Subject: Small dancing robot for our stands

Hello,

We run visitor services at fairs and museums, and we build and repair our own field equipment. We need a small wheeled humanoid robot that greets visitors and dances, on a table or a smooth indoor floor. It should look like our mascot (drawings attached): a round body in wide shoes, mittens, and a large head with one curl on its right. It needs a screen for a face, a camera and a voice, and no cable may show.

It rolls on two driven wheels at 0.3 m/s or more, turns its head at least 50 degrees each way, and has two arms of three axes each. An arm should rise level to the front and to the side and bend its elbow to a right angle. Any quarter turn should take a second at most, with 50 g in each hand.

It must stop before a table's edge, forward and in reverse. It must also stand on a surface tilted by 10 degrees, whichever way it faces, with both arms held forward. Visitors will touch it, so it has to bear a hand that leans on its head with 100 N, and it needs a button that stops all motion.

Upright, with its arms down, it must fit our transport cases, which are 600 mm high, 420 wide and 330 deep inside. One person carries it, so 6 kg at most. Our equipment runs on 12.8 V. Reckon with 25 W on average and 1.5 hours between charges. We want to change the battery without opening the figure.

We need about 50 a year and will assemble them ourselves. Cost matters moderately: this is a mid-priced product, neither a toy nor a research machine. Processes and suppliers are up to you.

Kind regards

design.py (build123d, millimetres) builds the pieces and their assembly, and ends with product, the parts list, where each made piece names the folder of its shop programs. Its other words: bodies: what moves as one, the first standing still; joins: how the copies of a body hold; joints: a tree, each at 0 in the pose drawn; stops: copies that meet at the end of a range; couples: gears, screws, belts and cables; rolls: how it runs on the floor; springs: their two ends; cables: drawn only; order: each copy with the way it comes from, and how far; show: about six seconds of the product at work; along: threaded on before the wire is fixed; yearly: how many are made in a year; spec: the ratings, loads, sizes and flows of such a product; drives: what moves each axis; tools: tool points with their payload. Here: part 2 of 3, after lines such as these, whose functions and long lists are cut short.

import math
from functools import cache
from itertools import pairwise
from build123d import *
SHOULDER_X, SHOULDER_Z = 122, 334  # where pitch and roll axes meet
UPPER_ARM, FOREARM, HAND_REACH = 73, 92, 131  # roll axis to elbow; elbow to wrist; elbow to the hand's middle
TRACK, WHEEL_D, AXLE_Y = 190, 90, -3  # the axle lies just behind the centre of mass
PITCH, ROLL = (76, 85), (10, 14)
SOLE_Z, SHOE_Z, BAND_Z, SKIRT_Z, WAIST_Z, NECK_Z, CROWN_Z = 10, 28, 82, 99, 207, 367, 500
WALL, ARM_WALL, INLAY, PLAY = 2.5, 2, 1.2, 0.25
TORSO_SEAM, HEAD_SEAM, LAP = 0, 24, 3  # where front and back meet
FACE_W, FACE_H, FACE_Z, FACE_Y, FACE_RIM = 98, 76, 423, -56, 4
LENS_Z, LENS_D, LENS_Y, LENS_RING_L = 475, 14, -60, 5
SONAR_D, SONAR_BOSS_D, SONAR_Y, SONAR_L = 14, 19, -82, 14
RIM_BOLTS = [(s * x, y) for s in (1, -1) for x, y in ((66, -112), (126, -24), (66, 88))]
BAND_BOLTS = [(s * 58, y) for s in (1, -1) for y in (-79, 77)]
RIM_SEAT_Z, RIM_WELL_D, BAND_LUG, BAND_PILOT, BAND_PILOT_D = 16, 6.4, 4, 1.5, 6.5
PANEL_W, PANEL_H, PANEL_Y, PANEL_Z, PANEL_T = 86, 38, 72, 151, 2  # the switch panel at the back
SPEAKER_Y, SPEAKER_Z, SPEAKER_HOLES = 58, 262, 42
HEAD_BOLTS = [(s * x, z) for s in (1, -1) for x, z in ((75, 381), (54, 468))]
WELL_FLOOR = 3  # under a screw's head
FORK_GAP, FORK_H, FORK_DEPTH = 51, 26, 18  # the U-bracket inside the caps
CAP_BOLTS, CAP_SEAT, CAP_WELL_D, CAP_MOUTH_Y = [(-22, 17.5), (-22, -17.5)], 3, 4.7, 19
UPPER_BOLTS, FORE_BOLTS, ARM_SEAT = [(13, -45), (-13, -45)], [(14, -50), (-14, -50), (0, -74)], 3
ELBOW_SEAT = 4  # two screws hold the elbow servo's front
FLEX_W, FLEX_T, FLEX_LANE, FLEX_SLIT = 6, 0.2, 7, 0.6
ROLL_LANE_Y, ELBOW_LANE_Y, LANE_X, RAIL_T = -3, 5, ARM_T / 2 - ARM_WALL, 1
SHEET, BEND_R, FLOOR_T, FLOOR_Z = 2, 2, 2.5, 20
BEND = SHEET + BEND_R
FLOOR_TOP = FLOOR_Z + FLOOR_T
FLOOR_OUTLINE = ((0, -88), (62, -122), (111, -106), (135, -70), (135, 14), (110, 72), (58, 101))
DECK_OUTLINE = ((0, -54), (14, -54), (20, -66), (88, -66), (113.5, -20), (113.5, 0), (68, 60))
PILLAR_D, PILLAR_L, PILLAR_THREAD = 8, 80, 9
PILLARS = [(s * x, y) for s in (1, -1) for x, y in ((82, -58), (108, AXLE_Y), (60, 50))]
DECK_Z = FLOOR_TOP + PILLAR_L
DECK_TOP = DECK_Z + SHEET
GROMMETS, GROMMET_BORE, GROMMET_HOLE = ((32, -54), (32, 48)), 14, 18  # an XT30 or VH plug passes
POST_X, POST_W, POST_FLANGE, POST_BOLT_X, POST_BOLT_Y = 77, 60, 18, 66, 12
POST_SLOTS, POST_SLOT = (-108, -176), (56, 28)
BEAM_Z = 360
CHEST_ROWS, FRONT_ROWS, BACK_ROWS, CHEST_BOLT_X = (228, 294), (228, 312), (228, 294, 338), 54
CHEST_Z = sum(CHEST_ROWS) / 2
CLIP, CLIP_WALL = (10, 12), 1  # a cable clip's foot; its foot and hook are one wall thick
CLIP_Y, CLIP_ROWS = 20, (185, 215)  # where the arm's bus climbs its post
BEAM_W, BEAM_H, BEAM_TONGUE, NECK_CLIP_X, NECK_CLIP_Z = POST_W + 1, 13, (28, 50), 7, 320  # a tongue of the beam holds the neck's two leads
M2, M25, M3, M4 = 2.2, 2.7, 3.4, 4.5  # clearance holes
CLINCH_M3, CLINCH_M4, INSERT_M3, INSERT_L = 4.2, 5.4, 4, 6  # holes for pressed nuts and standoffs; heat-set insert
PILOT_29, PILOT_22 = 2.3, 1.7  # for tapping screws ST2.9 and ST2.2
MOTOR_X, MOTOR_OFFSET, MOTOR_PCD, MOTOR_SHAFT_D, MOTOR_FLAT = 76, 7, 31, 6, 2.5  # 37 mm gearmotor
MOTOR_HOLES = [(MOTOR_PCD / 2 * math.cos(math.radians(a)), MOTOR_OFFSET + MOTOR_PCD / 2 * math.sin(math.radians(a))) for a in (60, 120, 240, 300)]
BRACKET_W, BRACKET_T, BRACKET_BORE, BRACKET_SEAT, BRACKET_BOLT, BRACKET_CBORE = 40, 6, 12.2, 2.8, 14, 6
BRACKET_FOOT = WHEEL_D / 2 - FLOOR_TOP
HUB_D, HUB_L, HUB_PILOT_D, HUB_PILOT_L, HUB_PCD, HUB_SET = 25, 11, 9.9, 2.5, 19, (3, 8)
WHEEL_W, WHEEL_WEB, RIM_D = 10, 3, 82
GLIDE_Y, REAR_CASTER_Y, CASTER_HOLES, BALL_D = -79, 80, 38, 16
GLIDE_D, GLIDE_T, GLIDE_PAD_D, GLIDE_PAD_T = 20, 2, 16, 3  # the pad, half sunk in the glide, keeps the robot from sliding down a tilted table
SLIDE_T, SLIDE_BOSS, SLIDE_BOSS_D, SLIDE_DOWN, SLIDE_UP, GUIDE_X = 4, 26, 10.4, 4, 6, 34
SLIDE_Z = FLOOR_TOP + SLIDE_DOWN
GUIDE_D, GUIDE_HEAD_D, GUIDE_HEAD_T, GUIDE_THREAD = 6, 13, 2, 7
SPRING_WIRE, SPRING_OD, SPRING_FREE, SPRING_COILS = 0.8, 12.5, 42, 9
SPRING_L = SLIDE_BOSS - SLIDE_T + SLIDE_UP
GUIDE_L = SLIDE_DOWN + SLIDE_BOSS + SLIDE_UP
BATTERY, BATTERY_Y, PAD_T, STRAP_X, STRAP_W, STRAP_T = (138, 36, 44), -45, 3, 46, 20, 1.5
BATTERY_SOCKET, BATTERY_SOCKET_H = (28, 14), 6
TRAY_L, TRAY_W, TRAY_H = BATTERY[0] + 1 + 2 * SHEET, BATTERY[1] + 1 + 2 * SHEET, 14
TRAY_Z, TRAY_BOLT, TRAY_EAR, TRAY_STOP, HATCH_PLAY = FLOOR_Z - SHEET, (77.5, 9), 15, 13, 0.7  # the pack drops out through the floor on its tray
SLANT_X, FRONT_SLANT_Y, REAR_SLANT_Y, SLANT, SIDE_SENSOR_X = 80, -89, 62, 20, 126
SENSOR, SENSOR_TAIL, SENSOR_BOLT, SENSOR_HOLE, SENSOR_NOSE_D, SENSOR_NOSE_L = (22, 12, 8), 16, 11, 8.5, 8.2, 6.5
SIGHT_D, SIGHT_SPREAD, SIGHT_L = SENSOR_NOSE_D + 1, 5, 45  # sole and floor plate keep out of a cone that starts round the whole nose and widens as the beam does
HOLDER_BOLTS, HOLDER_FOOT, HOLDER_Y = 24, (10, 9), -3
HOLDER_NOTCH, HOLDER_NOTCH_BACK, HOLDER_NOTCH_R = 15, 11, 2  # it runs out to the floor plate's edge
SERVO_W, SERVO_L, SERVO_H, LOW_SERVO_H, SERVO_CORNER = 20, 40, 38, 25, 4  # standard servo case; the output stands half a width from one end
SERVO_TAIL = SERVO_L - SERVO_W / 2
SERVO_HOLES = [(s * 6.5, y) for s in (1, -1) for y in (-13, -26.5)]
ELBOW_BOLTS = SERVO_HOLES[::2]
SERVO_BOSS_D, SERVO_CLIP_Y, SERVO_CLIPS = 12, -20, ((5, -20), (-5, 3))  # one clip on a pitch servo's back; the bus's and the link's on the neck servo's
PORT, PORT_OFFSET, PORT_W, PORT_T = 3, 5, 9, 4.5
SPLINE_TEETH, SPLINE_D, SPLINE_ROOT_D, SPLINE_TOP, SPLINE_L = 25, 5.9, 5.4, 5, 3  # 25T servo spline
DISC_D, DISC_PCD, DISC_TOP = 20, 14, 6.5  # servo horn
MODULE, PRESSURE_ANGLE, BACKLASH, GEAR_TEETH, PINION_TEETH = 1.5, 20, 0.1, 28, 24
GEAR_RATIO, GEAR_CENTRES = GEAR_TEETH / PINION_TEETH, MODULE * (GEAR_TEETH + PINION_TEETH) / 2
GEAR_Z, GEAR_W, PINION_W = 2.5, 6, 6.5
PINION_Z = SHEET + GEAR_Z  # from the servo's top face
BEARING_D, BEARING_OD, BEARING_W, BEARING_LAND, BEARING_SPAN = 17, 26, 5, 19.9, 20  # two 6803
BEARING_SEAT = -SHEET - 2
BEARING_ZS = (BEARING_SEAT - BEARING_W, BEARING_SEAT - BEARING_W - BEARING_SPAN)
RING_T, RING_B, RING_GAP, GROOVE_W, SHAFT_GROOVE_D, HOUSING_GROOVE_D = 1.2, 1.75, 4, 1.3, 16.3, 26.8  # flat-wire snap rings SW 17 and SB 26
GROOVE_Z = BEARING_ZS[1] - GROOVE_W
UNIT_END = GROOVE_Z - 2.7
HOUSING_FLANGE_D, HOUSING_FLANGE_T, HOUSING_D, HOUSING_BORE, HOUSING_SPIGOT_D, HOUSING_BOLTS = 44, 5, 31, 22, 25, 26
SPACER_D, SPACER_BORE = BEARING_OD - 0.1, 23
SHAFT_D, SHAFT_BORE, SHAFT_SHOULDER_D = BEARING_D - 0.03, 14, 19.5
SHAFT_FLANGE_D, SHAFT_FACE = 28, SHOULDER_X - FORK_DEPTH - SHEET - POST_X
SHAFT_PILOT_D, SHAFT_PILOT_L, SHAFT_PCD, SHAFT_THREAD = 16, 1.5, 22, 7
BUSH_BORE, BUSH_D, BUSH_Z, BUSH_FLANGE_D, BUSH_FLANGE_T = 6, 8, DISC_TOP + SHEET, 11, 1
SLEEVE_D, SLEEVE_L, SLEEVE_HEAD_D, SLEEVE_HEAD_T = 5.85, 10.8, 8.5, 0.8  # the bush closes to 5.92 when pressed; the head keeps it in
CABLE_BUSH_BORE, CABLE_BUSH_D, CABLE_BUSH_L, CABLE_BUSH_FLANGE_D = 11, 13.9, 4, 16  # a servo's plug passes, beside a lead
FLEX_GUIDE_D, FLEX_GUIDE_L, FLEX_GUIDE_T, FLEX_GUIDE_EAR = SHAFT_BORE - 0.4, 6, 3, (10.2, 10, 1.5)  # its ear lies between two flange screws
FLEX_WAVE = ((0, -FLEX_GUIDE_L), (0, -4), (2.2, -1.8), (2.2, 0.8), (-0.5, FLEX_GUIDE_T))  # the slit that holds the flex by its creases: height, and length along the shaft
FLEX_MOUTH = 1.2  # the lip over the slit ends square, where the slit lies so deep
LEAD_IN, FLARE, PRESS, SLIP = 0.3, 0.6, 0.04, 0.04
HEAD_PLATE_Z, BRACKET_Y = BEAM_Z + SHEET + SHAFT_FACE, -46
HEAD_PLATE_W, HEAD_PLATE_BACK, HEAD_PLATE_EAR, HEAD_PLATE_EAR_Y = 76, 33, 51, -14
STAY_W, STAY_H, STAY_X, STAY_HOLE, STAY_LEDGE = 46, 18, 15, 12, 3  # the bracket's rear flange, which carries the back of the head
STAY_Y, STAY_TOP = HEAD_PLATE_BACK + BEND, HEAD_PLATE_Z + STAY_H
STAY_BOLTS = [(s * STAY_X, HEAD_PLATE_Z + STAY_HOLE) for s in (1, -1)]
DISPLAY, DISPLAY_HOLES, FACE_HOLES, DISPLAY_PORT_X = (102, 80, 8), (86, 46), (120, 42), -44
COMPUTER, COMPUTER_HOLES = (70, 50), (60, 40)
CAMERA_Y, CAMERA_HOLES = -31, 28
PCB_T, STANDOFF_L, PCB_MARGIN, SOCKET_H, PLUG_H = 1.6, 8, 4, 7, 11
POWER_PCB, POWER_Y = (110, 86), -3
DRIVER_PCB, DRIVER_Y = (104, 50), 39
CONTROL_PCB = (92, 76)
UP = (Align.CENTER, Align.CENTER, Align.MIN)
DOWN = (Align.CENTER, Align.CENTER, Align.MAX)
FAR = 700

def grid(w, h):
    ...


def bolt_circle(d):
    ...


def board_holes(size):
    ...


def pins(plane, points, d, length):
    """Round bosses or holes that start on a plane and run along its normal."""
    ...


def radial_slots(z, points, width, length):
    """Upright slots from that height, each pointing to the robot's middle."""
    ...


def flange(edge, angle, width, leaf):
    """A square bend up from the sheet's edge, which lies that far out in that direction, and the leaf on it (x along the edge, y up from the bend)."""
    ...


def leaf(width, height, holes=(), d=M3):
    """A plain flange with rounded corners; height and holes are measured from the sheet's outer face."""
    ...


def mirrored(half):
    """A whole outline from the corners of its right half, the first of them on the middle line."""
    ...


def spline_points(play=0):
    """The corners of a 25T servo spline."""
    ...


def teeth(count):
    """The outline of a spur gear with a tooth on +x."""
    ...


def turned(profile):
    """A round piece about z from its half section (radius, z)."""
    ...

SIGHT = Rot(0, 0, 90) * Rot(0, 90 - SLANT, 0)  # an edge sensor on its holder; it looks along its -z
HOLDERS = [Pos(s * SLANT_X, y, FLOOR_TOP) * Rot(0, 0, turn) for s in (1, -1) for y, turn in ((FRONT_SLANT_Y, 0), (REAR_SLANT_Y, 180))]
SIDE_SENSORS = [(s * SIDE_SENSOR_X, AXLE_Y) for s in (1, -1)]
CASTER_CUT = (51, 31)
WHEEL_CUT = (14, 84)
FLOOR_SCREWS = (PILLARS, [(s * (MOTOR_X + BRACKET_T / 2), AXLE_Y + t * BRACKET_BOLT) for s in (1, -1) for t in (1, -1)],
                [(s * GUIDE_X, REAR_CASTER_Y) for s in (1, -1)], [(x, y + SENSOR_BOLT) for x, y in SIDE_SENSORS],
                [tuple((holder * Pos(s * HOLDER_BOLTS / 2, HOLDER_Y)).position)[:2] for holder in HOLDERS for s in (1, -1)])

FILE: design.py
FLOOR_NUTS = ([(s * CASTER_HOLES / 2, GLIDE_Y) for s in (1, -1)], [(s * TRAY_BOLT[0], BATTERY_Y + TRAY_BOLT[1]) for s in (1, -1)])
DRIVER_POSTS = [(x, DRIVER_Y + y) for x, y in board_holes(DRIVER_PCB)]
POWER_POSTS = [(x, POWER_Y + y) for x, y in board_holes(POWER_PCB)]
POST_BOLTS = grid(2 * POST_BOLT_X, 2 * POST_BOLT_Y)


@cache
def make_floor_plate():
    with BuildPart() as plate:
        with BuildSketch() as flat:
            Polygon(*mirrored(FLOOR_OUTLINE), align=None)
            fillet(flat.vertices(), 20)
            with Locations(*[(s * TRACK / 2, AXLE_Y) for s in (1, -1)]):
                RectangleRounded(*WHEEL_CUT, 3, mode=Mode.SUBTRACT)
            with Locations((0, REAR_CASTER_Y)):
                RectangleRounded(*CASTER_CUT, 8, mode=Mode.SUBTRACT)
            with Locations((0, BATTERY_Y)):
                RectangleRounded(TRAY_L + 2 * HATCH_PLAY, TRAY_W + 2 * HATCH_PLAY, 3, mode=Mode.SUBTRACT)
                with GridLocations(2 * STRAP_X, 0, 2, 1):
                    RectangleRounded(STRAP_W + 4, TRAY_W + 2 * STRAP_T + 2 * HATCH_PLAY, 1, mode=Mode.SUBTRACT)
            with Locations(*[holder * Pos(0, HOLDER_NOTCH_BACK, -FLOOR_TOP) for holder in HOLDERS]):
                RectangleRounded(HOLDER_NOTCH, HOLDER_NOTCH_BACK + SIGHT_L, HOLDER_NOTCH_R, align=(Align.CENTER, Align.MAX), mode=Mode.SUBTRACT)
            fillet(flat.faces()[0].outer_wire().vertices().filter_by(lambda v: abs(abs(v.X) - SLANT_X) < HOLDER_NOTCH and not FRONT_SLANT_Y < v.Y < REAR_SLANT_Y), HOLDER_NOTCH_R)
            for points, d in ((sum(FLOOR_SCREWS, []), M3), (sum(FLOOR_NUTS, DRIVER_POSTS), CLINCH_M3), (SIDE_SENSORS, SENSOR_HOLE)):
                with Locations(*points):
                    Circle(d / 2, mode=Mode.SUBTRACT)
        extrude(amount=FLOOR_T)
        add(radial_slots(0, RIM_BOLTS, M3, FLOOR_T), mode=Mode.SUBTRACT)
    return plate.part


@cache
def make_deck():
    with BuildPart() as deck:
        with BuildSketch() as flat:
            Polygon(*mirrored(DECK_OUTLINE)[1:], align=None)
            fillet(flat.vertices(), 5)
            for points, d in ((PILLARS, M3), (POST_BOLTS, M4), (POWER_POSTS, CLINCH_M3), (GROMMETS, GROMMET_HOLE)):
                with Locations(*points):
                    Circle(d / 2, mode=Mode.SUBTRACT)
        extrude(amount=SHEET)
    return deck.part


@cache
def make_battery_tray():
    """A channel with a stop and a flat ear at each end; the ears are screwed under the floor plate."""
    length, width = TRAY_L - 2 * BEND, TRAY_W - 2 * BEND
    with BuildPart() as tray:
        with BuildSketch():
            Rectangle(length, width)
            with Locations((0, TRAY_BOLT[1])):
                RectangleRounded(2 * TRAY_BOLT[0] + 10, TRAY_EAR, 3)
                with GridLocations(2 * TRAY_BOLT[0], 0, 2, 1):
                    Circle(M3 / 2, mode=Mode.SUBTRACT)
        extrude(amount=SHEET)
        for angle in (0, 180):
            add(Pos(0, 2 + (TRAY_STOP - width) / 2) * flange(length / 2, angle, TRAY_STOP, leaf(TRAY_STOP, TRAY_H)))
            add(flange(width / 2, angle + 90, length - 4, leaf(length - 4, TRAY_H)))
    return tray.part


@cache
def make_battery_pad():
    with BuildPart() as pad:
        with BuildSketch():
            RectangleRounded(TRAY_L - 2 * BEND, TRAY_W - 2 * BEND, 3)
        extrude(amount=PAD_T)
    return pad.part


def unit_holes(x, y):
    """The two reamed seats that set the gears' centres, for the housing and for the servo at x and y, and their screws' holes."""
    with BuildSketch() as holes:
        for points, d in (([(0, 0)], HOUSING_SPIGOT_D), (grid(HOUSING_BOLTS, HOUSING_BOLTS), M3), ([(x, y)], SERVO_BOSS_D), ([(x + u, y + v) for u, v in SERVO_HOLES], M2)):
            with Locations(*points):
                Circle(d / 2)
    return holes.sketch


@cache
def make_post():
    """A channel with a foot and a top flange; its origin is on the shoulder's axis."""
    half, low, high, hole = POST_W / 2 - BEND, DECK_TOP + BEND - SHOULDER_Z, BEAM_Z - BEND - SHOULDER_Z, POST_X - POST_BOLT_X
    middle = (low + high) / 2
    with BuildPart() as post:
        with BuildSketch():
            with Locations((0, middle)):
                Rectangle(2 * half, high - low)
            add(unit_holes(0, -GEAR_CENTRES), mode=Mode.SUBTRACT)
            with Locations(*[(0, y) for y in POST_SLOTS]):
                SlotOverall(*POST_SLOT, rotation=90, mode=Mode.SUBTRACT)
        extrude(amount=SHEET)
        for side in (1, -1):
            holes = [(side * (z - SHOULDER_Z - middle), hole) for z in BACK_ROWS]
            add(Pos(0, middle) * flange(half, 90 - 90 * side, high - low - 4, leaf(high - low - 4, POST_FLANGE, holes, CLINCH_M3)))
        for edge, angle, d in ((high, 90, CLINCH_M3), (-low, 270, CLINCH_M4)):
            add(flange(edge, angle, 2 * half - 4, leaf(2 * half - 4, POST_FLANGE + 2, [(s * POST_BOLT_Y, hole) for s in (1, -1)], d)))
    return post.part


@cache
def make_beam():
    half, length = BEAM_W / 2 - BEND_R, 2 * POST_X - 12
    with BuildPart() as beam:
        with BuildSketch():
            Rectangle(2 * POST_X - 8, 2 * half)
            for points, d in ((POST_BOLTS, M3), (bolt_circle(SHAFT_PCD), M25), ([(0, 0)], SHAFT_PILOT_D + 0.2)):
                with Locations(*points):
                    Circle(d / 2, mode=Mode.SUBTRACT)
        extrude(amount=SHEET)
        add(flange(half, 90, length, leaf(length, BEAM_H)))
        add(flange(half, 270, length, leaf(length, BEAM_H) + leaf(*BEAM_TONGUE)))
    return beam.part


@cache
def make_chest_plate():
    rows, shell = CHEST_ROWS[1] - CHEST_ROWS[0], [(s * CHEST_BOLT_X, CHEST_Z - z) for s in (1, -1) for z in FRONT_ROWS]
    with BuildPart() as plate:
        with BuildSketch():
            with Locations((0, CHEST_Z - sum(FRONT_ROWS) / 2)):
                RectangleRounded(2 * POST_BOLT_X + 14, FRONT_ROWS[1] - FRONT_ROWS[0] + 16, 5)
            with Locations((0, CHEST_Z - FRONT_ROWS[1] - 8)):
                RectangleRounded(72, 44, 8, mode=Mode.SUBTRACT)
            RectangleRounded(64, 48, 8, mode=Mode.SUBTRACT)
            for points, d in ((grid(2 * POST_BOLT_X, rows) + shell, M3), (board_holes(CONTROL_PCB), CLINCH_M3)):
                with Locations(*points):
                    Circle(d / 2, mode=Mode.SUBTRACT)
        extrude(amount=SHEET)
    return plate.part


@cache
def make_face_bracket():
    width, middle, edge = HEAD_PLATE_W, FACE_Z - HEAD_PLATE_Z - BEND, -BRACKET_Y - BEND
    with BuildSketch() as upright:
        Rectangle(width, middle, align=(Align.CENTER, Align.MIN))
        with Locations((0, middle)):
            Rectangle(FACE_HOLES[0] + 10, DISPLAY_HOLES[1] + 12)
        fillet(upright.vertices().filter_by_position(Axis.Y, 1, FAR), 2.5)
        for points, d in ((grid(*DISPLAY_HOLES) + grid(*FACE_HOLES), M3), (grid(*COMPUTER_HOLES), CLINCH_M3)):
            with Locations(*[(x, middle + y) for x, y in points]):
                Circle(d / 2, mode=Mode.SUBTRACT)
        with Locations((DISPLAY_PORT_X, middle)):
            RectangleRounded(10, 26, 2, mode=Mode.SUBTRACT)
    with BuildPart() as bracket:
        with BuildSketch() as flat:
            Polygon((-width / 2, -edge), (width / 2, -edge), (width / 2, HEAD_PLATE_EAR_Y), (HEAD_PLATE_EAR, HEAD_PLATE_EAR_Y), (HEAD_PLATE_EAR, HEAD_PLATE_BACK), (-width / 2, HEAD_PLATE_BACK), align=None)
            fillet(flat.vertices().filter_by_position(Axis.Y, HEAD_PLATE_EAR_Y, FAR), 5)
            add(unit_holes(-GEAR_CENTRES, 0), rotation=180, mode=Mode.SUBTRACT)
        extrude(amount=SHEET)
        add(flange(edge, 270, width, upright.sketch))
        add(flange(HEAD_PLATE_BACK, 90, STAY_W, leaf(STAY_W, STAY_H, [(x, STAY_HOLE) for x, _ in STAY_BOLTS], CLINCH_M3)))
    return bracket.part


def horn_holes():
    with BuildSketch() as holes:
        Circle(3.25)
        with Locations(*bolt_circle(DISC_PCD)):
            Circle(M2 / 2)
    return holes.sketch


@cache
def make_u_bracket():
    half, axis = FORK_GAP / 2 - BEND_R, FORK_DEPTH - BEND_R
    with BuildPart() as bracket:
        with BuildSketch():
            Rectangle(FORK_H, 2 * half)
            Circle(SHAFT_PILOT_D / 2 + 0.1, mode=Mode.SUBTRACT)
            with Locations(*bolt_circle(SHAFT_PCD)):
                Circle(M25 / 2, mode=Mode.SUBTRACT)
        extrude(amount=SHEET)
        for angle, holes in ((270, horn_holes()), (90, Face(Wire.make_circle(BUSH_D / 2)))):
            with BuildSketch(mode=Mode.PRIVATE) as cheek:
                Rectangle(FORK_H, axis, align=(Align.CENTER, Align.MIN))
                with Locations((0, axis)):
                    Circle(FORK_H / 2)
                    add(holes, mode=Mode.SUBTRACT)
            add(flange(half, angle, FORK_H, cheek.sketch))
    return bracket.part


def arm_plate(holes):
    """A side of the upper arm, from the roll servo's case to the elbow."""
    with BuildPart() as plate:
        with BuildSketch() as flat:
            with Locations((0, -9)):
                Rectangle(SERVO_W, UPPER_ARM - 9, align=(Align.CENTER, Align.MAX))
            fillet(flat.vertices().group_by(Axis.Y)[-1], 2)
            with Locations(*SERVO_HOLES):
                Circle(M2 / 2, mode=Mode.SUBTRACT)
            with Locations((0, -UPPER_ARM)):
                Circle(SERVO_W / 2)
                add(holes, mode=Mode.SUBTRACT)
        extrude(amount=SHEET)
    return plate.part


@cache
def make_horn_plate():
    return arm_plate(horn_holes())


@cache
def make_idler_plate():
    return arm_plate(Face(Wire.make_circle(BUSH_D / 2)))


# ================================================================ machined pieces
C = LEAD_IN
GEAR_D, PINION_D, SHAFT_TOP = MODULE * (GEAR_TEETH + 2), MODULE * (PINION_TEETH + 2), SHAFT_FACE + SHAFT_PILOT_L
SHAFT_JOURNAL = ((SHAFT_D / 2 - C, UNIT_END), (SHAFT_D / 2, UNIT_END + 1), (SHAFT_D / 2, BEARING_SEAT), (SHAFT_SHOULDER_D / 2, BEARING_SEAT), (SHAFT_SHOULDER_D / 2, GEAR_Z), (GEAR_D / 2, GEAR_Z))
SHAFT_FLANGE = ((GEAR_D / 2, GEAR_Z + GEAR_W), (SHAFT_FLANGE_D / 2, GEAR_Z + GEAR_W), (SHAFT_FLANGE_D / 2, SHAFT_FACE - C), (SHAFT_FLANGE_D / 2 - C, SHAFT_FACE), (SHAFT_PILOT_D / 2, SHAFT_FACE),
                (SHAFT_PILOT_D / 2, SHAFT_TOP - C), (SHAFT_PILOT_D / 2 - C, SHAFT_TOP))
SPIGOT_R, FLANGE_BACK = (HOUSING_SPIGOT_D - SLIP) / 2, -SHEET - HOUSING_FLANGE_T
HOUSING_BODY = ((HOUSING_D / 2 - C, UNIT_END), (HOUSING_D / 2, UNIT_END + C), (HOUSING_D / 2, FLANGE_BACK), (HOUSING_FLANGE_D / 2 - C, FLANGE_BACK), (HOUSING_FLANGE_D / 2, FLANGE_BACK + C))
HOUSING_FACE = ((HOUSING_FLANGE_D / 2, -SHEET - C), (HOUSING_FLANGE_D / 2 - C, -SHEET), (SPIGOT_R, -SHEET), (SPIGOT_R, -C), (SPIGOT_R - C, 0))
SEAT_D = BEARING_OD - 0.01  # M7 for the 6803's outer rings
HOUSING_INSIDE = ((SEAT_D / 2 + 0.4, UNIT_END), (SEAT_D / 2, UNIT_END + 0.4), (SEAT_D / 2, BEARING_SEAT), (HOUSING_BORE / 2, BEARING_SEAT), (HOUSING_BORE / 2, 0))
SPACER_L = BEARING_SPAN - BEARING_W
SPACER_OUTSIDE = ((SPACER_D / 2 - C, 0), (SPACER_D / 2, C), (SPACER_D / 2, SPACER_L - C), (SPACER_D / 2 - C, SPACER_L))
PINION_BORE, PINION_POCKET_D = 6.5, DISC_D + SLIP  # the pocket centres it on the horn
PINION_INSIDE = ((PINION_POCKET_D / 2 + C, PINION_Z), (PINION_POCKET_D / 2, PINION_Z + C), (PINION_POCKET_D / 2, DISC_TOP), (PINION_BORE / 2, DISC_TOP), (PINION_BORE / 2, PINION_Z + PINION_W))
HUB_OUTSIDE = ((HUB_D / 2 - C, 0), (HUB_D / 2, C), (HUB_D / 2, HUB_L - C), (HUB_D / 2 - C, HUB_L), (HUB_PILOT_D / 2, HUB_L), (HUB_PILOT_D / 2, HUB_L + HUB_PILOT_L - C), (HUB_PILOT_D / 2 - C, HUB_L + HUB_PILOT_L))
PILLAR_OUTSIDE = ((PILLAR_D / 2 - C, 0), (PILLAR_D / 2, C), (PILLAR_D / 2, PILLAR_L - C), (PILLAR_D / 2 - C, PILLAR_L))
GUIDE_OUTSIDE = ((GUIDE_D / 2 - C, 0), (GUIDE_D / 2, C), (GUIDE_D / 2, GUIDE_L), (GUIDE_HEAD_D / 2, GUIDE_L), (GUIDE_HEAD_D / 2, GUIDE_L + GUIDE_HEAD_T - C), (GUIDE_HEAD_D / 2 - C, GUIDE_L + GUIDE_HEAD_T))
SLEEVE_OUTSIDE = ((SLEEVE_D / 2 - C, 0), (SLEEVE_D / 2, C), (SLEEVE_D / 2, SLEEVE_L - SLEEVE_HEAD_T), (SLEEVE_HEAD_D / 2, SLEEVE_L - SLEEVE_HEAD_T), (SLEEVE_HEAD_D / 2, SLEEVE_L))
BUSH_OUTSIDE = ((BUSH_D / 2 - C, -SHEET), (BUSH_D / 2 + PRESS, C - SHEET), (BUSH_D / 2 + PRESS, 0), (BUSH_FLANGE_D / 2, 0), (BUSH_FLANGE_D / 2, BUSH_FLANGE_T))
CABLE_BUSH_OUTSIDE = ((CABLE_BUSH_D / 2 - C, -CABLE_BUSH_L), (CABLE_BUSH_D / 2, C - CABLE_BUSH_L), (CABLE_BUSH_D / 2, 0), (CABLE_BUSH_FLANGE_D / 2, 0), (CABLE_BUSH_FLANGE_D / 2, BUSH_FLANGE_T))
SLEEVE_BORE, SPLINE_PLAY, TAP_RUN_OUT = 3.1, 0.02, 2


def bored(outside, d, low=0, high=0):
    """A round piece with a bore, whose mouths may be chamfered."""
    r, z0, z1 = d / 2, outside[0][1], outside[-1][1]
    return turned(list(dict.fromkeys([(r, z0 + low), (r + low, z0), *outside, (r + high, z1), (r, z1 - high)])))


def tapped(d, pitch, depth):
    """A blind tapped hole from z = 0 down, with its core hole and the drill's point."""
    core = (d - pitch) / 2
    return turned([(0, 0), (d / 2, 0), (d / 2, -depth), (core, -depth), (core, -depth - TAP_RUN_OUT), (0, -depth - TAP_RUN_OUT - 0.6 * core)])


@cache
def make_stub_shaft():
    with BuildPart() as shaft:
        with BuildSketch(Plane.XY.offset(GEAR_Z)):
            add(teeth(GEAR_TEETH))
        extrude(amount=GEAR_W)
        add(bored((*SHAFT_JOURNAL[:-1], (SHAFT_FLANGE_D / 2, GEAR_Z), *SHAFT_FLANGE[2:]), 0))
        add(turned([(0, UNIT_END), (SHAFT_BORE / 2 + C, UNIT_END), (SHAFT_BORE / 2, UNIT_END + C), (SHAFT_BORE / 2, SHAFT_TOP - C), (SHAFT_BORE / 2 + C, SHAFT_TOP), (0, SHAFT_TOP)]), mode=Mode.SUBTRACT)
        add(make_ring(SHAFT_GROOVE_D, BEARING_OD, GROOVE_Z, GROOVE_Z + GROOVE_W), mode=Mode.SUBTRACT)
        with Locations(*[(x, y, SHAFT_FACE) for x, y in bolt_circle(SHAFT_PCD)]):
            add(tapped(2.5, 0.45, SHAFT_THREAD), mode=Mode.SUBTRACT)
    return shaft.part


@cache
def make_pinion():
    with BuildPart() as pinion:
        with BuildSketch(Plane.XY.offset(PINION_Z)):
            add(teeth(PINION_TEETH))
        extrude(amount=PINION_W)
        add(turned([(0, PINION_Z), *PINION_INSIDE, (0, PINION_Z + PINION_W)]), mode=Mode.SUBTRACT)
        with Locations(*bolt_circle(DISC_PCD)):
            Hole(M2 / 2)
    return pinion.part


@cache
def make_bearing_housing():
    with BuildPart() as housing:
        add(turned([*HOUSING_BODY, *HOUSING_FACE, *reversed(HOUSING_INSIDE)]))
        add(pins(Plane.XY.offset(GROOVE_Z), [(0, 0)], HOUSING_GROOVE_D, GROOVE_W), mode=Mode.SUBTRACT)
        with Locations(*grid(HOUSING_BOLTS, HOUSING_BOLTS)):
            Hole(1.5)
    return housing.part


@cache
def make_bearing_spacer():
    return bored(SPACER_OUTSIDE, SPACER_BORE)


@cache
def make_wheel_hub():
    with BuildPart() as hub:
        add(bored(HUB_OUTSIDE, MOTOR_SHAFT_D, low=FLARE))
        with Locations(*bolt_circle(HUB_PCD)):
            Hole(1.5)
        add(pins(Plane.YZ, [(0, z) for z in HUB_SET], 3, HUB_D), mode=Mode.SUBTRACT)
    return hub.part


@cache
def make_pillar():
    with BuildPart() as pillar:
        add(bored(PILLAR_OUTSIDE, 0))
        with Locations(Pos(0, 0, PILLAR_L), Rot(180, 0, 0)):
            add(tapped(3, 0.5, PILLAR_THREAD), mode=Mode.SUBTRACT)
    return pillar.part


@cache
def make_guide_post():
    with BuildPart() as post:
        add(bored(GUIDE_OUTSIDE, 0))
        add(Rot(180, 0, 0) * tapped(3, 0.5, GUIDE_THREAD), mode=Mode.SUBTRACT)
    return post.part


@cache
def make_idler_sleeve():
    return bored(SLEEVE_OUTSIDE, SLEEVE_BORE)


@cache
def make_idler_bush():
    return bored(BUSH_OUTSIDE, BUSH_BORE, C)


@cache
def make_cable_bush():
    return bored(CABLE_BUSH_OUTSIDE, CABLE_BUSH_BORE, C, FLARE)


@cache
def make_flex_guide():
    """A plug for a shoulder shaft's mouth, slid on the flex from the side. It ends the twist, and turns the flex down onto the roll joint's drum."""
    r, flange_r, (ear_w, ear_l, ear_t) = FLEX_GUIDE_D / 2, CABLE_BUSH_FLANGE_D / 2 - PLAY, FLEX_GUIDE_EAR
    start, *bends, last, end = map(Vector, FLEX_WAVE)
    lip = end + (last - end) * FLEX_MOUTH / (end.Y - last.Y)
    with BuildPart() as guide:
        add(bored(((r - FLARE, -FLEX_GUIDE_L), (r, FLARE - FLEX_GUIDE_L), (r, 0), (flange_r, 0), (flange_r, FLEX_GUIDE_T)), 0))
        with Locations((0, 0, SHEET - SHAFT_PILOT_L)):
            Box(ear_w, ear_l, ear_t, align=(Align.CENTER, Align.MIN, Align.MIN))
        with BuildSketch(Plane.YZ.offset(ROLL_LANE_Y + FLEX_LANE / 2)):
            with BuildLine():
                FilletPolyline(start, *bends, last, end + (end - last) / 2, radius=3.5 * FLEX_T)
            trace(line_width=FLEX_SLIT)
            Polygon(lip, (lip.X, end.Y), end, align=None)
        extrude(amount=FLEX_GUIDE_D, dir=(-1, 0, 0), mode=Mode.SUBTRACT)
    return guide.part


@cache
def make_motor_bracket():
    with BuildPart() as bracket:
        with BuildSketch():
            with Locations((0, MOTOR_OFFSET)):
                Circle(BRACKET_W / 2)
                Rectangle(BRACKET_W, BRACKET_FOOT + MOTOR_OFFSET, align=(Align.CENTER, Align.MAX))
        extrude(amount=BRACKET_T)
        Hole(BRACKET_BORE / 2)
        chamfer(bracket.faces().sort_by(Axis.Z)[0].inner_wires()[0].edges(), C)
        with Locations(*[(x, y, BRACKET_T) for x, y in MOTOR_HOLES]):
            CounterBoreHole(M3 / 2, BRACKET_CBORE / 2, BRACKET_T - BRACKET_SEAT)
        with Locations(*[Pos(s * BRACKET_BOLT, -BRACKET_FOOT, BRACKET_T / 2) * Rot(90, 0, 0) for s in (1, -1)]):
            add(tapped(3, 0.5, GUIDE_THREAD), mode=Mode.SUBTRACT)
    return bracket.part


@cache
def make_glide():
    """The fixed support in front, with a seat for its pad. The origin is on the floor plate's underside."""
    with BuildPart() as glide:
        with BuildSketch():
            SlotOverall(CASTER_HOLES + 9, 11)
            with GridLocations(CASTER_HOLES, 0, 2, 1):
                Circle(M3 / 2, mode=Mode.SUBTRACT)
        extrude(amount=-GLIDE_T)
        Cylinder(GLIDE_D / 2, FLOOR_Z - GLIDE_PAD_T / 2, align=DOWN)
        add(pins(Plane.XY.offset(GLIDE_PAD_T - FLOOR_Z), [(0, 0)], GLIDE_PAD_D + 2 * PLAY, -GLIDE_PAD_T), mode=Mode.SUBTRACT)
    return glide.part


@cache
def make_caster_slide():
    with BuildPart() as slide:
        with BuildSketch():
            SlotOverall(2 * GUIDE_X + 15, 15)
            RectangleRounded(CASTER_CUT[0] + 3, CASTER_CUT[1] - 3, 8)
        extrude(amount=SLIDE_T)
        with BuildSketch():
            RectangleRounded(CASTER_CUT[0] - 3, CASTER_CUT[1] - 3, 7)
        extrude(amount=FLOOR_Z - SLIDE_Z)
        with GridLocations(2 * GUIDE_X, 0, 2, 1):
            Cylinder(SLIDE_BOSS_D / 2, SLIDE_BOSS, align=UP)
        chamfer(slide.edges().group_by(Axis.Z)[-1], FLARE)
        with BuildSketch():  # one guide hole is a slot, which takes up the posts' spacing
            with Locations((GUIDE_X, 0)):
                Circle(GUIDE_D / 2 + PLAY)
            with Locations((-GUIDE_X, 0)):
                SlotOverall(GUIDE_D + 5 * PLAY, GUIDE_D + 2 * PLAY)
        extrude(amount=SLIDE_BOSS, mode=Mode.SUBTRACT)
        with GridLocations(CASTER_HOLES, 0, 2, 1):
            Hole(PILOT_29 / 2)
    return slide.part


@cache
def make_sensor_holder():
    """A slanted plate between two feet. The origin is on the floor plate, where the sensor's axis meets the slanted plate's back."""
    gap = SENSOR[1] + 2 * PLAY
    with BuildPart() as holder:
        with Locations((0, HOLDER_Y)):
            Box(HOLDER_BOLTS + 8, *HOLDER_FOOT, align=UP)
            fillet(holder.edges().filter_by(Axis.Z), 2)
            Box(gap, *HOLDER_FOOT, align=UP, mode=Mode.SUBTRACT)
        with BuildSketch(Plane(SIGHT)):
            with Locations((SENSOR[0] / 2 - SENSOR_TAIL, 0)):
                RectangleRounded(SENSOR[0] + 1, HOLDER_NOTCH - 1, 2)
            Circle(SENSOR_HOLE / 2, mode=Mode.SUBTRACT)
            with Locations((-SENSOR_BOLT, 0)):
                Circle(M3 / 2, mode=Mode.SUBTRACT)
        extrude(amount=-FLOOR_T)
        add(pins(Plane.XY, [(s * HOLDER_BOLTS / 2, HOLDER_Y) for s in (1, -1)], PILOT_29, HOLDER_FOOT[1]), mode=Mode.SUBTRACT)
    return holder.part


@cache
def make_caster_spring():
    return bored(((SPRING_OD / 2, 0), (SPRING_OD / 2, SPRING_L)), SPRING_OD - 2 * SPRING_WIRE)


def bare_board(size):
    with BuildPart() as board:
        with BuildSketch():
            RectangleRounded(*size, 3)
            with Locations(*board_holes(size)):
                Circle(1.6, mode=Mode.SUBTRACT)
        extrude(amount=PCB_T)
    return board.part


@cache
def make_power_board():
    return bare_board(POWER_PCB)


@cache
def make_driver_board():
    return bare_board(DRIVER_PCB)


@cache
def make_controller_board():
    return bare_board(CONTROL_PCB)


# ================================================================ bought units
def servo_case(height):
    """The output's axis is z, the top face z = 0; M2 holes in top and bottom, an M3 idler hole behind the output, two bus plugs in the tail."""
    with BuildPart() as case:
        with BuildSketch():
            with Locations((0, (SERVO_W - SERVO_L) / 2)):
                RectangleRounded(SERVO_W, SERVO_L, SERVO_CORNER)
        extrude(amount=-height)
        Cylinder((SERVO_BOSS_D - SLIP) / 2, 1.5, align=UP)
        with Locations(*[(0, -SERVO_TAIL, -height / 2 + s * PORT_OFFSET) for s in (1, -1)]):
            Box(PORT_T, 2 * PORT, PORT_W)
        add(pins(Plane.XY.offset(2), [(0, 0)], 6.1, -10), mode=Mode.SUBTRACT)
        add(pins(Plane.XY, SERVO_HOLES, 2, -5), mode=Mode.SUBTRACT)
        add(pins(Plane.XY.offset(-height), SERVO_HOLES, 2, 5), mode=Mode.SUBTRACT)
        add(pins(Plane.XY.offset(-height), [(0, 0)], 3, 6), mode=Mode.SUBTRACT)
    return case.part


@cache
def make_servo():
    return servo_case(SERVO_H)


@cache
def make_low_servo():
    return servo_case(LOW_SERVO_H)


@cache
def make_servo_output():
    with BuildPart() as output:
        add(pins(Plane.XY.offset(1.5), [(0, 0)], 6, -9.4))
        with BuildSketch(Plane.XY.offset(1.5)):
            Polygon(*spline_points(), align=None)
        extrude(amount=SPLINE_TOP - 1.5)
        add(pins(Plane.XY.offset(SPLINE_TOP), [(0, 0)], 3, -6), mode=Mode.SUBTRACT)
    return output.part


@cache
def make_servo_horn():
    with BuildPart() as disc:
        add(bored(((4.5, SPLINE_TOP - SPLINE_L), (4.5, DISC_TOP - 2.5), (DISC_D / 2, DISC_TOP - 2.5), (DISC_D / 2, DISC_TOP)), 3.2))
        with BuildSketch(Plane.XY.offset(SPLINE_TOP)):
            Polygon(*spline_points(SPLINE_PLAY), align=None)
        extrude(amount=-SPLINE_L, mode=Mode.SUBTRACT)
        with Locations(*bolt_circle(DISC_PCD)):
            Hole(1)
    return disc.part


MOTOR_L = 72

@cache
def make_gearmotor():
    with BuildPart() as motor:
        with Locations((0, MOTOR_OFFSET)):
            add(turned([(0, 0), (18.5, 0), (18.5, -26.5), (17.25, -26.5), (17.25, -57), (16.5, -57), (16.5, -58), (17.25, -58), (17.25, -MOTOR_L), (0, -MOTOR_L)]))
        Cylinder(6, BRACKET_T, align=UP)
        add(pins(Plane.XY.offset(BRACKET_T), [(0, 0)], MOTOR_SHAFT_D + 0.05, -18.1), mode=Mode.SUBTRACT)
        add(pins(Plane.XY, MOTOR_HOLES, 3, -5), mode=Mode.SUBTRACT)
    return motor.part


@cache
def make_gearmotor_shaft():
    with BuildPart() as shaft:
        add(pins(Plane.XY.offset(-12), [(0, 0)], MOTOR_SHAFT_D - 0.02, 34))
        with Locations((MOTOR_FLAT, 0, BRACKET_T + 0.5)):
            Box(2, MOTOR_SHAFT_D, 16, align=(Align.MIN, Align.CENTER, Align.MIN), mode=Mode.SUBTRACT)
    return shaft.part


@cache
def make_wheel():
    with BuildPart() as wheel:
        Cylinder(RIM_D / 2, WHEEL_W)
        with Locations((0, 0, WHEEL_WEB / 2), Pos(0, 0, -WHEEL_WEB / 2) * Rot(180, 0, 0)):
            Cylinder(RIM_D / 2 - 2.5, WHEEL_W, align=UP, mode=Mode.SUBTRACT)
        Hole(5)
        with Locations(*bolt_circle(HUB_PCD)):
            Hole(M3 / 2)
        with PolarLocations(26, 6):
            Hole(9.5)
    return wheel.part


@cache
def make_tyre():
    with BuildPart() as tyre:
        Cylinder(WHEEL_D / 2, WHEEL_W)
        fillet(tyre.edges().filter_by(GeomType.CIRCLE), 2.5)
        Hole(RIM_D / 2)
    return tyre.part


@cache
def make_caster():
    """The origin is the ball's middle."""
    top = FLOOR_Z - BALL_D / 2
    with BuildPart() as caster:
        with BuildSketch(Plane.XY.offset(top)):
            SlotOverall(CASTER_HOLES + 9, 11)
            Circle(13)
            with GridLocations(CASTER_HOLES, 0, 2, 1):
                Circle(M3 / 2, mode=Mode.SUBTRACT)
        extrude(amount=-1)
        add(turned([(0, top), (10.5, top), (10.5, 0), (8.5, -3.5), (0, -3.5)]))
        Sphere(BALL_D / 2 + 0.05, mode=Mode.SUBTRACT)
    return caster.part


@cache
def make_glide_pad():
    return pins(Plane.XY, [(0, 0)], GLIDE_PAD_D, GLIDE_PAD_T)


@cache
def make_caster_ball():
    with BuildPart() as ball:
        Sphere(BALL_D / 2)
    return ball.part


@cache
def make_battery():
    with BuildPart() as pack:
        Box(*BATTERY, align=UP)
        fillet(pack.edges().filter_by(Axis.X), 3)
        with Locations((*BATTERY_SOCKET, BATTERY[2] - 1)):
            Box(10.2, 5.2, BATTERY_SOCKET_H + 1, align=UP)  # XT30 socket
    return pack.part


@cache
def make_battery_strap():
    top = SHEET + PAD_T + BATTERY[2]
    with BuildPart() as strap:
        with BuildSketch(Plane.YZ):
            for more, mode in ((STRAP_T, Mode.ADD), (0, Mode.SUBTRACT)):
                half = ((TRAY_W / 2 + more, -more), (TRAY_W / 2 + more, TRAY_H), (BATTERY[1] / 2 + more, top - 2), (BATTERY[1] / 2 - 2 + more / 2, top + more))
                Polygon(*half, *((-y, z) for y, z in reversed(half)), align=None, mode=mode)
        extrude(amount=STRAP_W / 2, both=True)
    return strap.part


@cache
def make_edge_sensor():
    with BuildPart() as sensor:
        with Locations((SENSOR[0] / 2 - SENSOR_TAIL, 0)):
            Box(*SENSOR, align=UP)
        Cylinder(SENSOR_NOSE_D / 2, SENSOR_NOSE_L, align=DOWN)
        add(pins(Plane.XY, [(-SENSOR_BOLT, 0)], 3, 6), mode=Mode.SUBTRACT)
    return sensor.part


@cache
def make_sonar():
    return turned([(0, -5), (8.5, -5), (8.5, 0), (SONAR_D / 2, 0), (SONAR_D / 2, SONAR_L - 3), (0, SONAR_L - 3)])


@cache
def make_display():
    with BuildPart() as display:
        Box(*DISPLAY, align=UP)
        with Locations((DISPLAY_PORT_X, 0)):
            Box(6, 22, 4, align=DOWN)
        add(pins(Plane.XY, grid(*DISPLAY_HOLES), 3, 5), mode=Mode.SUBTRACT)
    return display.part


@cache
def make_computer():
    with BuildPart() as computer:
        with BuildSketch():
            RectangleRounded(*COMPUTER, 2)
            with Locations(*grid(*COMPUTER_HOLES)):
                Circle(1.6, mode=Mode.SUBTRACT)
        extrude(amount=PCB_T)
        for x, y, size in ((2, 0, (15, 15, 1.5)), (-13, 0, (9, 20, 1.2)), (16, 0, (9, 20, 1.2)), (30, 0, (6, 11, 6)), (-30, 0, (6, 20, 6)), (-14, -20, (12, 6, 6)), (14, -20, (10, 6, 6))):
            with Locations((x, y, PCB_T)):
                Box(*size, align=UP)
    return computer.part


@cache
def make_camera():
    with BuildPart() as camera:
        with BuildSketch():
            RectangleRounded(32, 32, 2)
            with Locations(*grid(CAMERA_HOLES, CAMERA_HOLES)):
                Circle(1.2, mode=Mode.SUBTRACT)
        extrude(amount=-PCB_T)
        Box(16, 16, 8, align=UP)
        Cylinder(6, CAMERA_Y - LENS_Y - LENS_RING_L - 0.5, align=UP)  # M12 lens
        with Locations((0, -11, -PCB_T)):
            Box(10, 5, 5, align=DOWN)
    return camera.part


@cache
def make_speaker():
    with BuildPart() as speaker:
        with BuildSketch():
            RectangleRounded(SPEAKER_HOLES + 8, SPEAKER_HOLES + 8, 4)
            with Locations(*grid(SPEAKER_HOLES, SPEAKER_HOLES)):
                Circle(M3 / 2, mode=Mode.SUBTRACT)
        extrude(amount=1.5)
        add(turned([(0, 0), (23, 0), (23, 1.5), (13, 10), (13, 18), (0, 18)]))
        add(turned([(0, 0), (21, 0), (7, 7), (0, 5)]), mode=Mode.SUBTRACT)
    return speaker.part


@cache
def make_main_switch():
    with BuildPart() as switch:
        Box(21, 15, 2, align=UP)
        Box(19, 12.7, 11, align=DOWN)
        Box(7.8, 4.8, 17.1, align=DOWN)
        with BuildSketch(Plane.XZ):
            Polygon((-8.3, 2), (8.3, 2), (8.3, 5.1), (-8.3, 3), align=None)
        extrude(amount=5, both=True)
    return switch.part


@cache
def make_stop_button():
    return turned([(0, -28), (7, -28), (7, -12), (8, -12), (8, 0), (10, 0), (10, 4), (6, 4), (6, 9), (12, 9), (12, 13), (8, 16), (0, 17)])


@cache
def make_charge_jack():
    return turned([(0, -13), (3.25, -13), (3.25, -8), (4, -8), (4, 0), (5, 0), (5, 2), (2.8, 2), (2.8, -7), (1.05, -7), (1.05, 0), (0, 0)])


@cache
def make_grommet():
    r = GROMMET_HOLE / 2
    return bored(((r + 2, -1.5), (r + 2, 0), (r, 0), (r, SHEET), (r + 2, SHEET), (r + 2, SHEET + 1.5)), GROMMET_BORE)


@cache
def make_cable_clip(width, thickness):
    """The cable runs along y. It is pushed in from the side, under a sprung tongue that presses it on the foot and closes behind it with a barb."""
    side, under, barb = width / 2 + 0.2, CLIP_WALL + thickness, CLIP_WALL + 0.3 * thickness
    with BuildPart() as clip:
        Box(*CLIP, CLIP_WALL, align=UP)
        with BuildSketch(Plane.XZ):
            Polygon((side, 0), (side + CLIP_WALL, 0), (side + CLIP_WALL, under + CLIP_WALL), (-side - 1.5 * CLIP_WALL, under + CLIP_WALL), (-side - 1.5 * CLIP_WALL, under + CLIP_WALL / 2),
                    (-side, barb), (-side, under), (side, under), align=None)
        extrude(amount=CLIP[1] / 3, both=True)
    return clip.part


# ================================================================ standard parts
HEADS = {"ISO4762": {3: (5.5, 3, 5)}, "ISO7380": {2.5: (4.7, 1.4, 1.9), 3: (5.7, 1.65, 2.3), 4: (7.6, 2.2, 3.1)}, "ISO7045": {2: (4, 1.6, 2.4)}, "TAPPING": {2.2: (4.2, 1.8, 2.8), 2.9: (5.5, 2.4, 3.6)}}


@cache
def make_screw(name):
    standard, size = name.split()
    d, length = map(float, size.lstrip("M").split("x"))
    if standard == "ISO4026":
        return turned([(0, -length), (d / 2 - 0.35, -length), (d / 2, 0.35 - length), (d / 2, 0), (0, 0)])
    head, height, crown = HEADS[standard][d]
    tip, point = (0.1 * d, 0.8 * d) if standard == "TAPPING" else (0.38 * d, 0.12 * d)
    rim = {"ISO4762": 0.9, "ISO7380": 0.15}.get(standard, 0.45) * height
    return turned([(0, -length), (tip, -length), (d / 2, point - length), (d / 2, 0), (head / 2, 0), (head / 2, rim), (crown / 2, height), (0, height)])


@cache
def make_nut(d, flats, height):
    with BuildPart() as nut:
        with BuildSketch():
            RegularPolygon(flats / 2, 6, major_radius=False)
            Circle(d / 2, mode=Mode.SUBTRACT)
        extrude(amount=height)
    return nut.part


@cache
def make_clinch_nut(d, shank, body, height):
    return bored(((shank / 2, -0.9), (shank / 2, 0), (body / 2, 0), (body / 2, height)), d)


@cache
def make_snap_ring(bore):
    with BuildPart() as ring:
        with BuildSketch():
            Circle(bore / 2 + RING_B)
            Circle(bore / 2, mode=Mode.SUBTRACT)
            Rectangle(bore, RING_GAP, align=(Align.MIN, Align.CENTER), mode=Mode.SUBTRACT)
        extrude(amount=RING_T)
    return ring.part


@cache
def make_ring(d, outside, low, high):
    return bored(((outside / 2, low), (outside / 2, high)), d)


# ================================================================ where everything sits
FLIP, TO_FRONT, TO_BACK = Rot(180, 0, 0), Rot(90, 0, 0), Rot(-90, 0, 0)
SIDEWAYS = Plane((0, 0, 0), x_dir=(0, 1, 0), z_dir=(1, 0, 0)).location
ARMS, SIGNS, SIDES = ("left", "right"), (1, -1), (Rot(0, 0, 0), Rot(0, 0, 180))  # the right arm is the left one turned round, but for its hand and caps
SHOULDERS = [side * Pos(SHOULDER_X, 0, SHOULDER_Z) * Rot(-sign * pitch, 0, 0) for side, sign, pitch in zip(SIDES, SIGNS, PITCH)]
UPPERS = [shoulder * Rot(0, -roll, 0) for shoulder, roll in zip(SHOULDERS, ROLL)]
FOREARMS = [upper * Pos(0, 0, -UPPER_ARM) for upper in UPPERS]
CAPS = [SHOULDERS[0], SHOULDERS[1] * FLIP]
NECK = Pos(0, 0, HEAD_PLATE_Z) * FLIP
UNITS = [*(side * Pos(POST_X, 0, SHOULDER_Z) * SIDEWAYS for side in SIDES), NECK]
SHAFTS = [*(shoulder * Pos(POST_X - SHOULDER_X, 0, 0) * SIDEWAYS for shoulder in SHOULDERS), NECK]
POSTS = [unit * Rot(0, 180, 0) for unit in UNITS[:2]]
UNIT_SERVOS = [unit * Pos(x, y, -SHEET) for unit, (x, y) in zip(UNITS, [(0, -GEAR_CENTRES)] * 2 + [(GEAR_CENTRES, 0)])]
PINIONS = [servo * Rot(0, 0, 180 / PINION_TEETH + GEAR_RATIO * angle) for servo, angle in zip(UNIT_SERVOS, (PITCH[0], -PITCH[1], 0))]
SENSORS = [holder * SIGHT for holder in HOLDERS] + [Pos(x, y, FLOOR_TOP) * Rot(0, 0, -90) for x, y in SIDE_SENSORS]
ROLL_SERVO, ELBOW_SERVO = Pos(0, -SERVO_H / 2, 0) * TO_FRONT, Pos(0, -LOW_SERVO_H / 2, 0) * TO_FRONT
ROLL_IDLER, ELBOW_IDLER = Pos(0, SERVO_H / 2, 0) * TO_BACK, Pos(0, LOW_SERVO_H / 2, 0) * TO_BACK
MOTORS = [Pos(0, AXLE_Y, WHEEL_D / 2) * side * Pos(MOTOR_X, 0, 0) * SIDEWAYS for side in SIDES]
WHEELS = [motor * Pos(0, 0, TRACK / 2 - MOTOR_X) for motor in MOTORS]
HUBS = [wheel * Pos(0, 0, -WHEEL_WEB / 2 - HUB_L) for wheel in WHEELS]
CASTER = Pos(0, REAR_CASTER_Y, BALL_D / 2)
CHEST = Pos(0, -POST_W / 2 - SHEET, CHEST_Z) * TO_BACK
FACE = Pos(0, BRACKET_Y, FACE_Z)
PANEL = Pos(0, PANEL_Y, PANEL_Z) * TO_BACK
POWER = Pos(0, POWER_Y, DECK_Z + STANDOFF_L)
DRIVER = Pos(0, DRIVER_Y, FLOOR_Z + STANDOFF_L)
CONTROL = Pos(0, -POST_W / 2 - SHEET + STANDOFF_L, CHEST_Z) * TO_FRONT * Rot(0, 180, 0)
SPEAKER = Pos(0, SPEAKER_Y, SPEAKER_Z) * TO_FRONT
CAMERA = Pos(0, CAMERA_Y, LENS_Z) * TO_FRONT
HERE = Pos(0, 0, 0)


def on(frames, points=((0, 0),), z=0, turn=HERE):
    """Places at these points of each frame."""
    return [frame * Pos(x, y, z) * turn for frame in (frames if isinstance(frames, list) else [frames]) for x, y in points]


def upright(points, y, turn):
    """Places at (x, z) of the upright plane at y."""
    return [Pos(x, y, z) * turn for x, z in points]


def each(frames, place):
    return [frame * place for frame in frames]


def neck_clips(k):
    """The two ends of the twisting length of the neck's bus (0) or the head link (1): on the beam's tongue, and on the neck servo's back."""
    return upright([(SIGNS[k] * NECK_CLIP_X, NECK_CLIP_Z)], BEAM_W / 2, TO_FRONT * SIDES[k]) + on(UNIT_SERVOS[2], [SERVO_CLIPS[k]], -SERVO_H, FLIP * SIDES[1 - k])


SQUARE = grid(HOUSING_BOLTS, HOUSING_BOLTS)
AT = {
    "Floor plate": [Pos(0, 0, FLOOR_Z)],
    "Floor nut": on(HERE, sum(FLOOR_NUTS, []), FLOOR_TOP),
    "Board standoff": on(HERE, DRIVER_POSTS, FLOOR_Z) + on(HERE, POWER_POSTS, DECK_Z) + on(CHEST, board_holes(CONTROL_PCB)) + on(FACE * TO_BACK, grid(*COMPUTER_HOLES)),
    "Board screw": on(DRIVER, board_holes(DRIVER_PCB), PCB_T) + on(POWER, board_holes(POWER_PCB), PCB_T) + on(CONTROL, board_holes(CONTROL_PCB), PCB_T) + on(FACE * TO_BACK, grid(*COMPUTER_HOLES), STANDOFF_L + PCB_T),
    "Gearmotor": MOTORS, "Gearmotor shaft": MOTORS, "Motor bracket": MOTORS, "Wheel hub": HUBS, "Wheel": WHEELS, "Tyre": WHEELS,
    "Motor screw": on(MOTORS, MOTOR_HOLES, BRACKET_SEAT),
    "Bracket screw": on(HERE, FLOOR_SCREWS[1], FLOOR_Z, FLIP),
    "Hub set screw": [hub * Pos(MOTOR_FLAT + 6, 0, z) * Rot(0, 90, 0) for hub in HUBS for z in HUB_SET],
    "Wheel screw": on(WHEELS, bolt_circle(HUB_PCD), WHEEL_WEB / 2),
    "Glide": [Pos(0, GLIDE_Y, FLOOR_Z)], "Glide pad": [Pos(0, GLIDE_Y, 0)],
    "Caster": [CASTER], "Caster ball": [CASTER],
    "Glide screw": on(HERE, FLOOR_NUTS[0], FLOOR_Z - GLIDE_T, FLIP),
    "Rear caster screw": on(HERE, [(s * CASTER_HOLES / 2, REAR_CASTER_Y) for s in SIGNS], FLOOR_Z - 1, FLIP),
    "Caster slide": [Pos(0, REAR_CASTER_Y, SLIDE_Z)],
    "Guide post": on(HERE, FLOOR_SCREWS[2], FLOOR_TOP),
    "Caster spring": on(HERE, FLOOR_SCREWS[2], SLIDE_Z + SLIDE_T),
    "Guide screw": on(HERE, FLOOR_SCREWS[2], FLOOR_Z, FLIP),
    "Edge sensor": SENSORS, "Sensor holder": HOLDERS,
    "Sensor screw": on(SENSORS, [(-SENSOR_BOLT, 0)], -FLOOR_T, FLIP),
    "Holder screw": on(HERE, FLOOR_SCREWS[4], FLOOR_Z, FLIP),
    "Battery tray": [Pos(0, BATTERY_Y, TRAY_Z)],
    "Tray screw": on(HERE, FLOOR_NUTS[1], TRAY_Z, FLIP),
    "Battery pad": [Pos(0, BATTERY_Y, TRAY_Z + SHEET)],
    "Battery": [Pos(0, BATTERY_Y, TRAY_Z + SHEET + PAD_T)],
    "Battery strap": [Pos(s * STRAP_X, BATTERY_Y, TRAY_Z) for s in SIGNS],
    "Driver board": [DRIVER], "Power board": [POWER], "Controller board": [CONTROL],
    "Pillar": on(HERE, PILLARS, FLOOR_TOP),
    "Pillar screw": on(HERE, PILLARS, FLOOR_Z, FLIP) + on(HERE, PILLARS, DECK_TOP),
    "Deck": [Pos(0, 0, DECK_Z)],
    "Grommet": on(HERE, GROMMETS, DECK_Z),
    "Post": POSTS,
    "Foot nut": on(HERE, POST_BOLTS, DECK_TOP + SHEET),
    "Foot screw": on(HERE, POST_BOLTS, DECK_Z, FLIP),
    "Post nut": [place for x in (POST_BOLT_X, -POST_BOLT_X) for place in (*upright([(x, z) for z in CHEST_ROWS], SHEET - POST_W / 2, TO_BACK), *upright([(x, z) for z in BACK_ROWS], POST_W / 2 - SHEET, TO_FRONT),
                                                                         *on(HERE, [(x, s * POST_BOLT_Y) for s in SIGNS], BEAM_Z - SHEET, FLIP))],
    "Cable clip": [post * Pos(-s * CLIP_Y, z - SHOULDER_Z, SHEET) for post, s in zip(POSTS, SIGNS) for z in CLIP_ROWS] + neck_clips(0),
    "Link clip": neck_clips(1),
    "Flex clip": on(UNIT_SERVOS[:2], [(0, SERVO_CLIP_Y)], -SERVO_H, FLIP),
    "Chest plate": [CHEST],
    "Chest screw": upright([(s * POST_BOLT_X, z) for s in SIGNS for z in CHEST_ROWS], -POST_W / 2 - SHEET, TO_FRONT),
    "Beam": [Pos(0, 0, BEAM_Z + SHEET) * FLIP],
    "Beam screw": on(HERE, POST_BOLTS, BEAM_Z + SHEET),
    "Bearing housing": UNITS,
    "Bearing outer ring": [unit * Pos(0, 0, z) for unit in UNITS for z in BEARING_ZS],
    "Bearing inner ring": [shaft * Pos(0, 0, z) for shaft in SHAFTS for z in BEARING_ZS],
    "Bearing spacer": on(UNITS, z=BEARING_ZS[1] + BEARING_W),
    "Housing ring": on(UNITS, z=GROOVE_Z), "Shaft ring": on(SHAFTS, z=GROOVE_Z),
    "Housing screw": on(UNITS, SQUARE),
    "Servo": UNIT_SERVOS + each(UPPERS, ROLL_SERVO),
    "Servo output": PINIONS + each(SHOULDERS, ROLL_SERVO),
    "Servo screw": on(UNIT_SERVOS, SERVO_HOLES, SHEET),
    "Pinion": PINIONS,
    "Pinion screw": on(PINIONS, bolt_circle(DISC_PCD), PINION_Z + PINION_W),
    "Stub shaft": SHAFTS,
    "Cable bush": on(SHAFTS, z=UNIT_END, turn=FLIP) + on(NECK, z=SHAFT_TOP),
    "Flex guide": on(SHAFTS[:2], z=SHAFT_TOP),
    "Flange screw": on(SHAFTS, bolt_circle(SHAFT_PCD), SHAFT_FACE + SHEET),
    "U-bracket": each(SHOULDERS, Pos(-FORK_DEPTH - SHEET, 0, 0) * Rot(0, 90, 0)),
    "Front cap": CAPS, "Rear cap": CAPS,
    "Cap screw": [cap * place for cap in CAPS for place in upright(CAP_BOLTS, CAP_SEAT, TO_BACK)],
    "Servo horn": each(SHOULDERS, ROLL_SERVO) + each(FOREARMS, ELBOW_SERVO) + PINIONS,
    "Horn centre screw": on(each(SHOULDERS, ROLL_SERVO) + each(FOREARMS, ELBOW_SERVO) + PINIONS, z=DISC_TOP),
    "Horn screw": on(each(SHOULDERS, ROLL_SERVO) + each(FOREARMS, ELBOW_SERVO), bolt_circle(DISC_PCD), DISC_TOP + SHEET),
    "Idler sleeve": each(UPPERS, ROLL_IDLER) + each(FOREARMS, ELBOW_IDLER),
    "Idler screw": on(each(UPPERS, ROLL_IDLER) + each(FOREARMS, ELBOW_IDLER), z=SLEEVE_L),
    "Idler bush": on(each(SHOULDERS, ROLL_IDLER) + each(FOREARMS, ELBOW_IDLER), z=BUSH_Z),
    "Horn plate": each(UPPERS, ROLL_SERVO),
    "Idler plate": on(each(UPPERS, ROLL_SERVO), z=-SERVO_H - SHEET),
    "Plate screw": on(each(UPPERS, ROLL_SERVO), SERVO_HOLES, SHEET) + on(each(UPPERS, ROLL_SERVO), SERVO_HOLES, -SERVO_H - SHEET, FLIP),
    "Upper arm inner": UPPERS, "Upper arm outer": UPPERS, "Forearm inner": FOREARMS, "Forearm outer": FOREARMS,
    "Cover screw": on(each(UPPERS, SIDEWAYS), UPPER_BOLTS, ARM_SEAT) + on(each(FOREARMS, SIDEWAYS), FORE_BOLTS, ARM_SEAT),
    "Elbow servo": each(FOREARMS, ELBOW_SERVO), "Elbow servo output": each(FOREARMS, ELBOW_SERVO),
    "Elbow screw": on(each(FOREARMS, ELBOW_SERVO), ELBOW_BOLTS, ELBOW_SEAT),
    "Left hand": FOREARMS[:1], "Right hand": FOREARMS[1:],
    "Face bracket": [Pos(0, 0, HEAD_PLATE_Z)],
    "Stay nut": upright(STAY_BOLTS, STAY_Y - SHEET, TO_FRONT),
    "Stay screw": upright(STAY_BOLTS, STAY_Y + WELL_FLOOR, TO_BACK),
    "Display": [FACE * TO_FRONT],
    "Display screw": on(FACE * TO_BACK, grid(*DISPLAY_HOLES), SHEET),
    "Computer": on(FACE * TO_BACK, z=STANDOFF_L),
    "Camera": [CAMERA],
    "Camera screw": on(CAMERA, [(s * CAMERA_HOLES / 2, CAMERA_HOLES / 2) for s in SIGNS], -PCB_T, FLIP),
    "Head front": [HERE], "Head back": [HERE],
    "Face screw": on(FACE * TO_BACK, grid(*FACE_HOLES), SHEET),
    "Head screw": upright(HEAD_BOLTS, HEAD_SEAM + LAP + WELL_FLOOR, TO_BACK),
    "Window": [Pos(0, FACE_Y, FACE_Z) * TO_FRONT], "Face surround": [Pos(0, FACE_Y, FACE_Z) * TO_FRONT],
    "Lens ring": [Pos(0, LENS_Y + LENS_RING_L, LENS_Z) * TO_FRONT],
    "Torso front": [HERE], "Torso back": [HERE], "Badge": [HERE],
    "Torso front screw": upright([(s * CHEST_BOLT_X, z) for s in SIGNS for z in FRONT_ROWS], -POST_W / 2, TO_BACK),
    "Torso back screw": upright([(s * POST_BOLT_X, z) for s in SIGNS for z in BACK_ROWS], POST_W / 2 + WELL_FLOOR, TO_BACK),
    "Speaker": [SPEAKER],
    "Speaker screw": on(SPEAKER, grid(SPEAKER_HOLES, SPEAKER_HOLES), 1.5),
    "Sole": [HERE], "Shoes": [HERE], "Band": [HERE], "Skirt": [HERE], "Skirt inlay": [HERE], "Shoe inlay": [HERE],
    "Insert": on(HERE, RIM_BOLTS, FLOOR_TOP, FLIP) + on(HERE, BAND_BOLTS, SKIRT_Z + BAND_PILOT, FLIP),
    "Rim screw": on(HERE, RIM_BOLTS, RIM_SEAT_Z, FLIP),
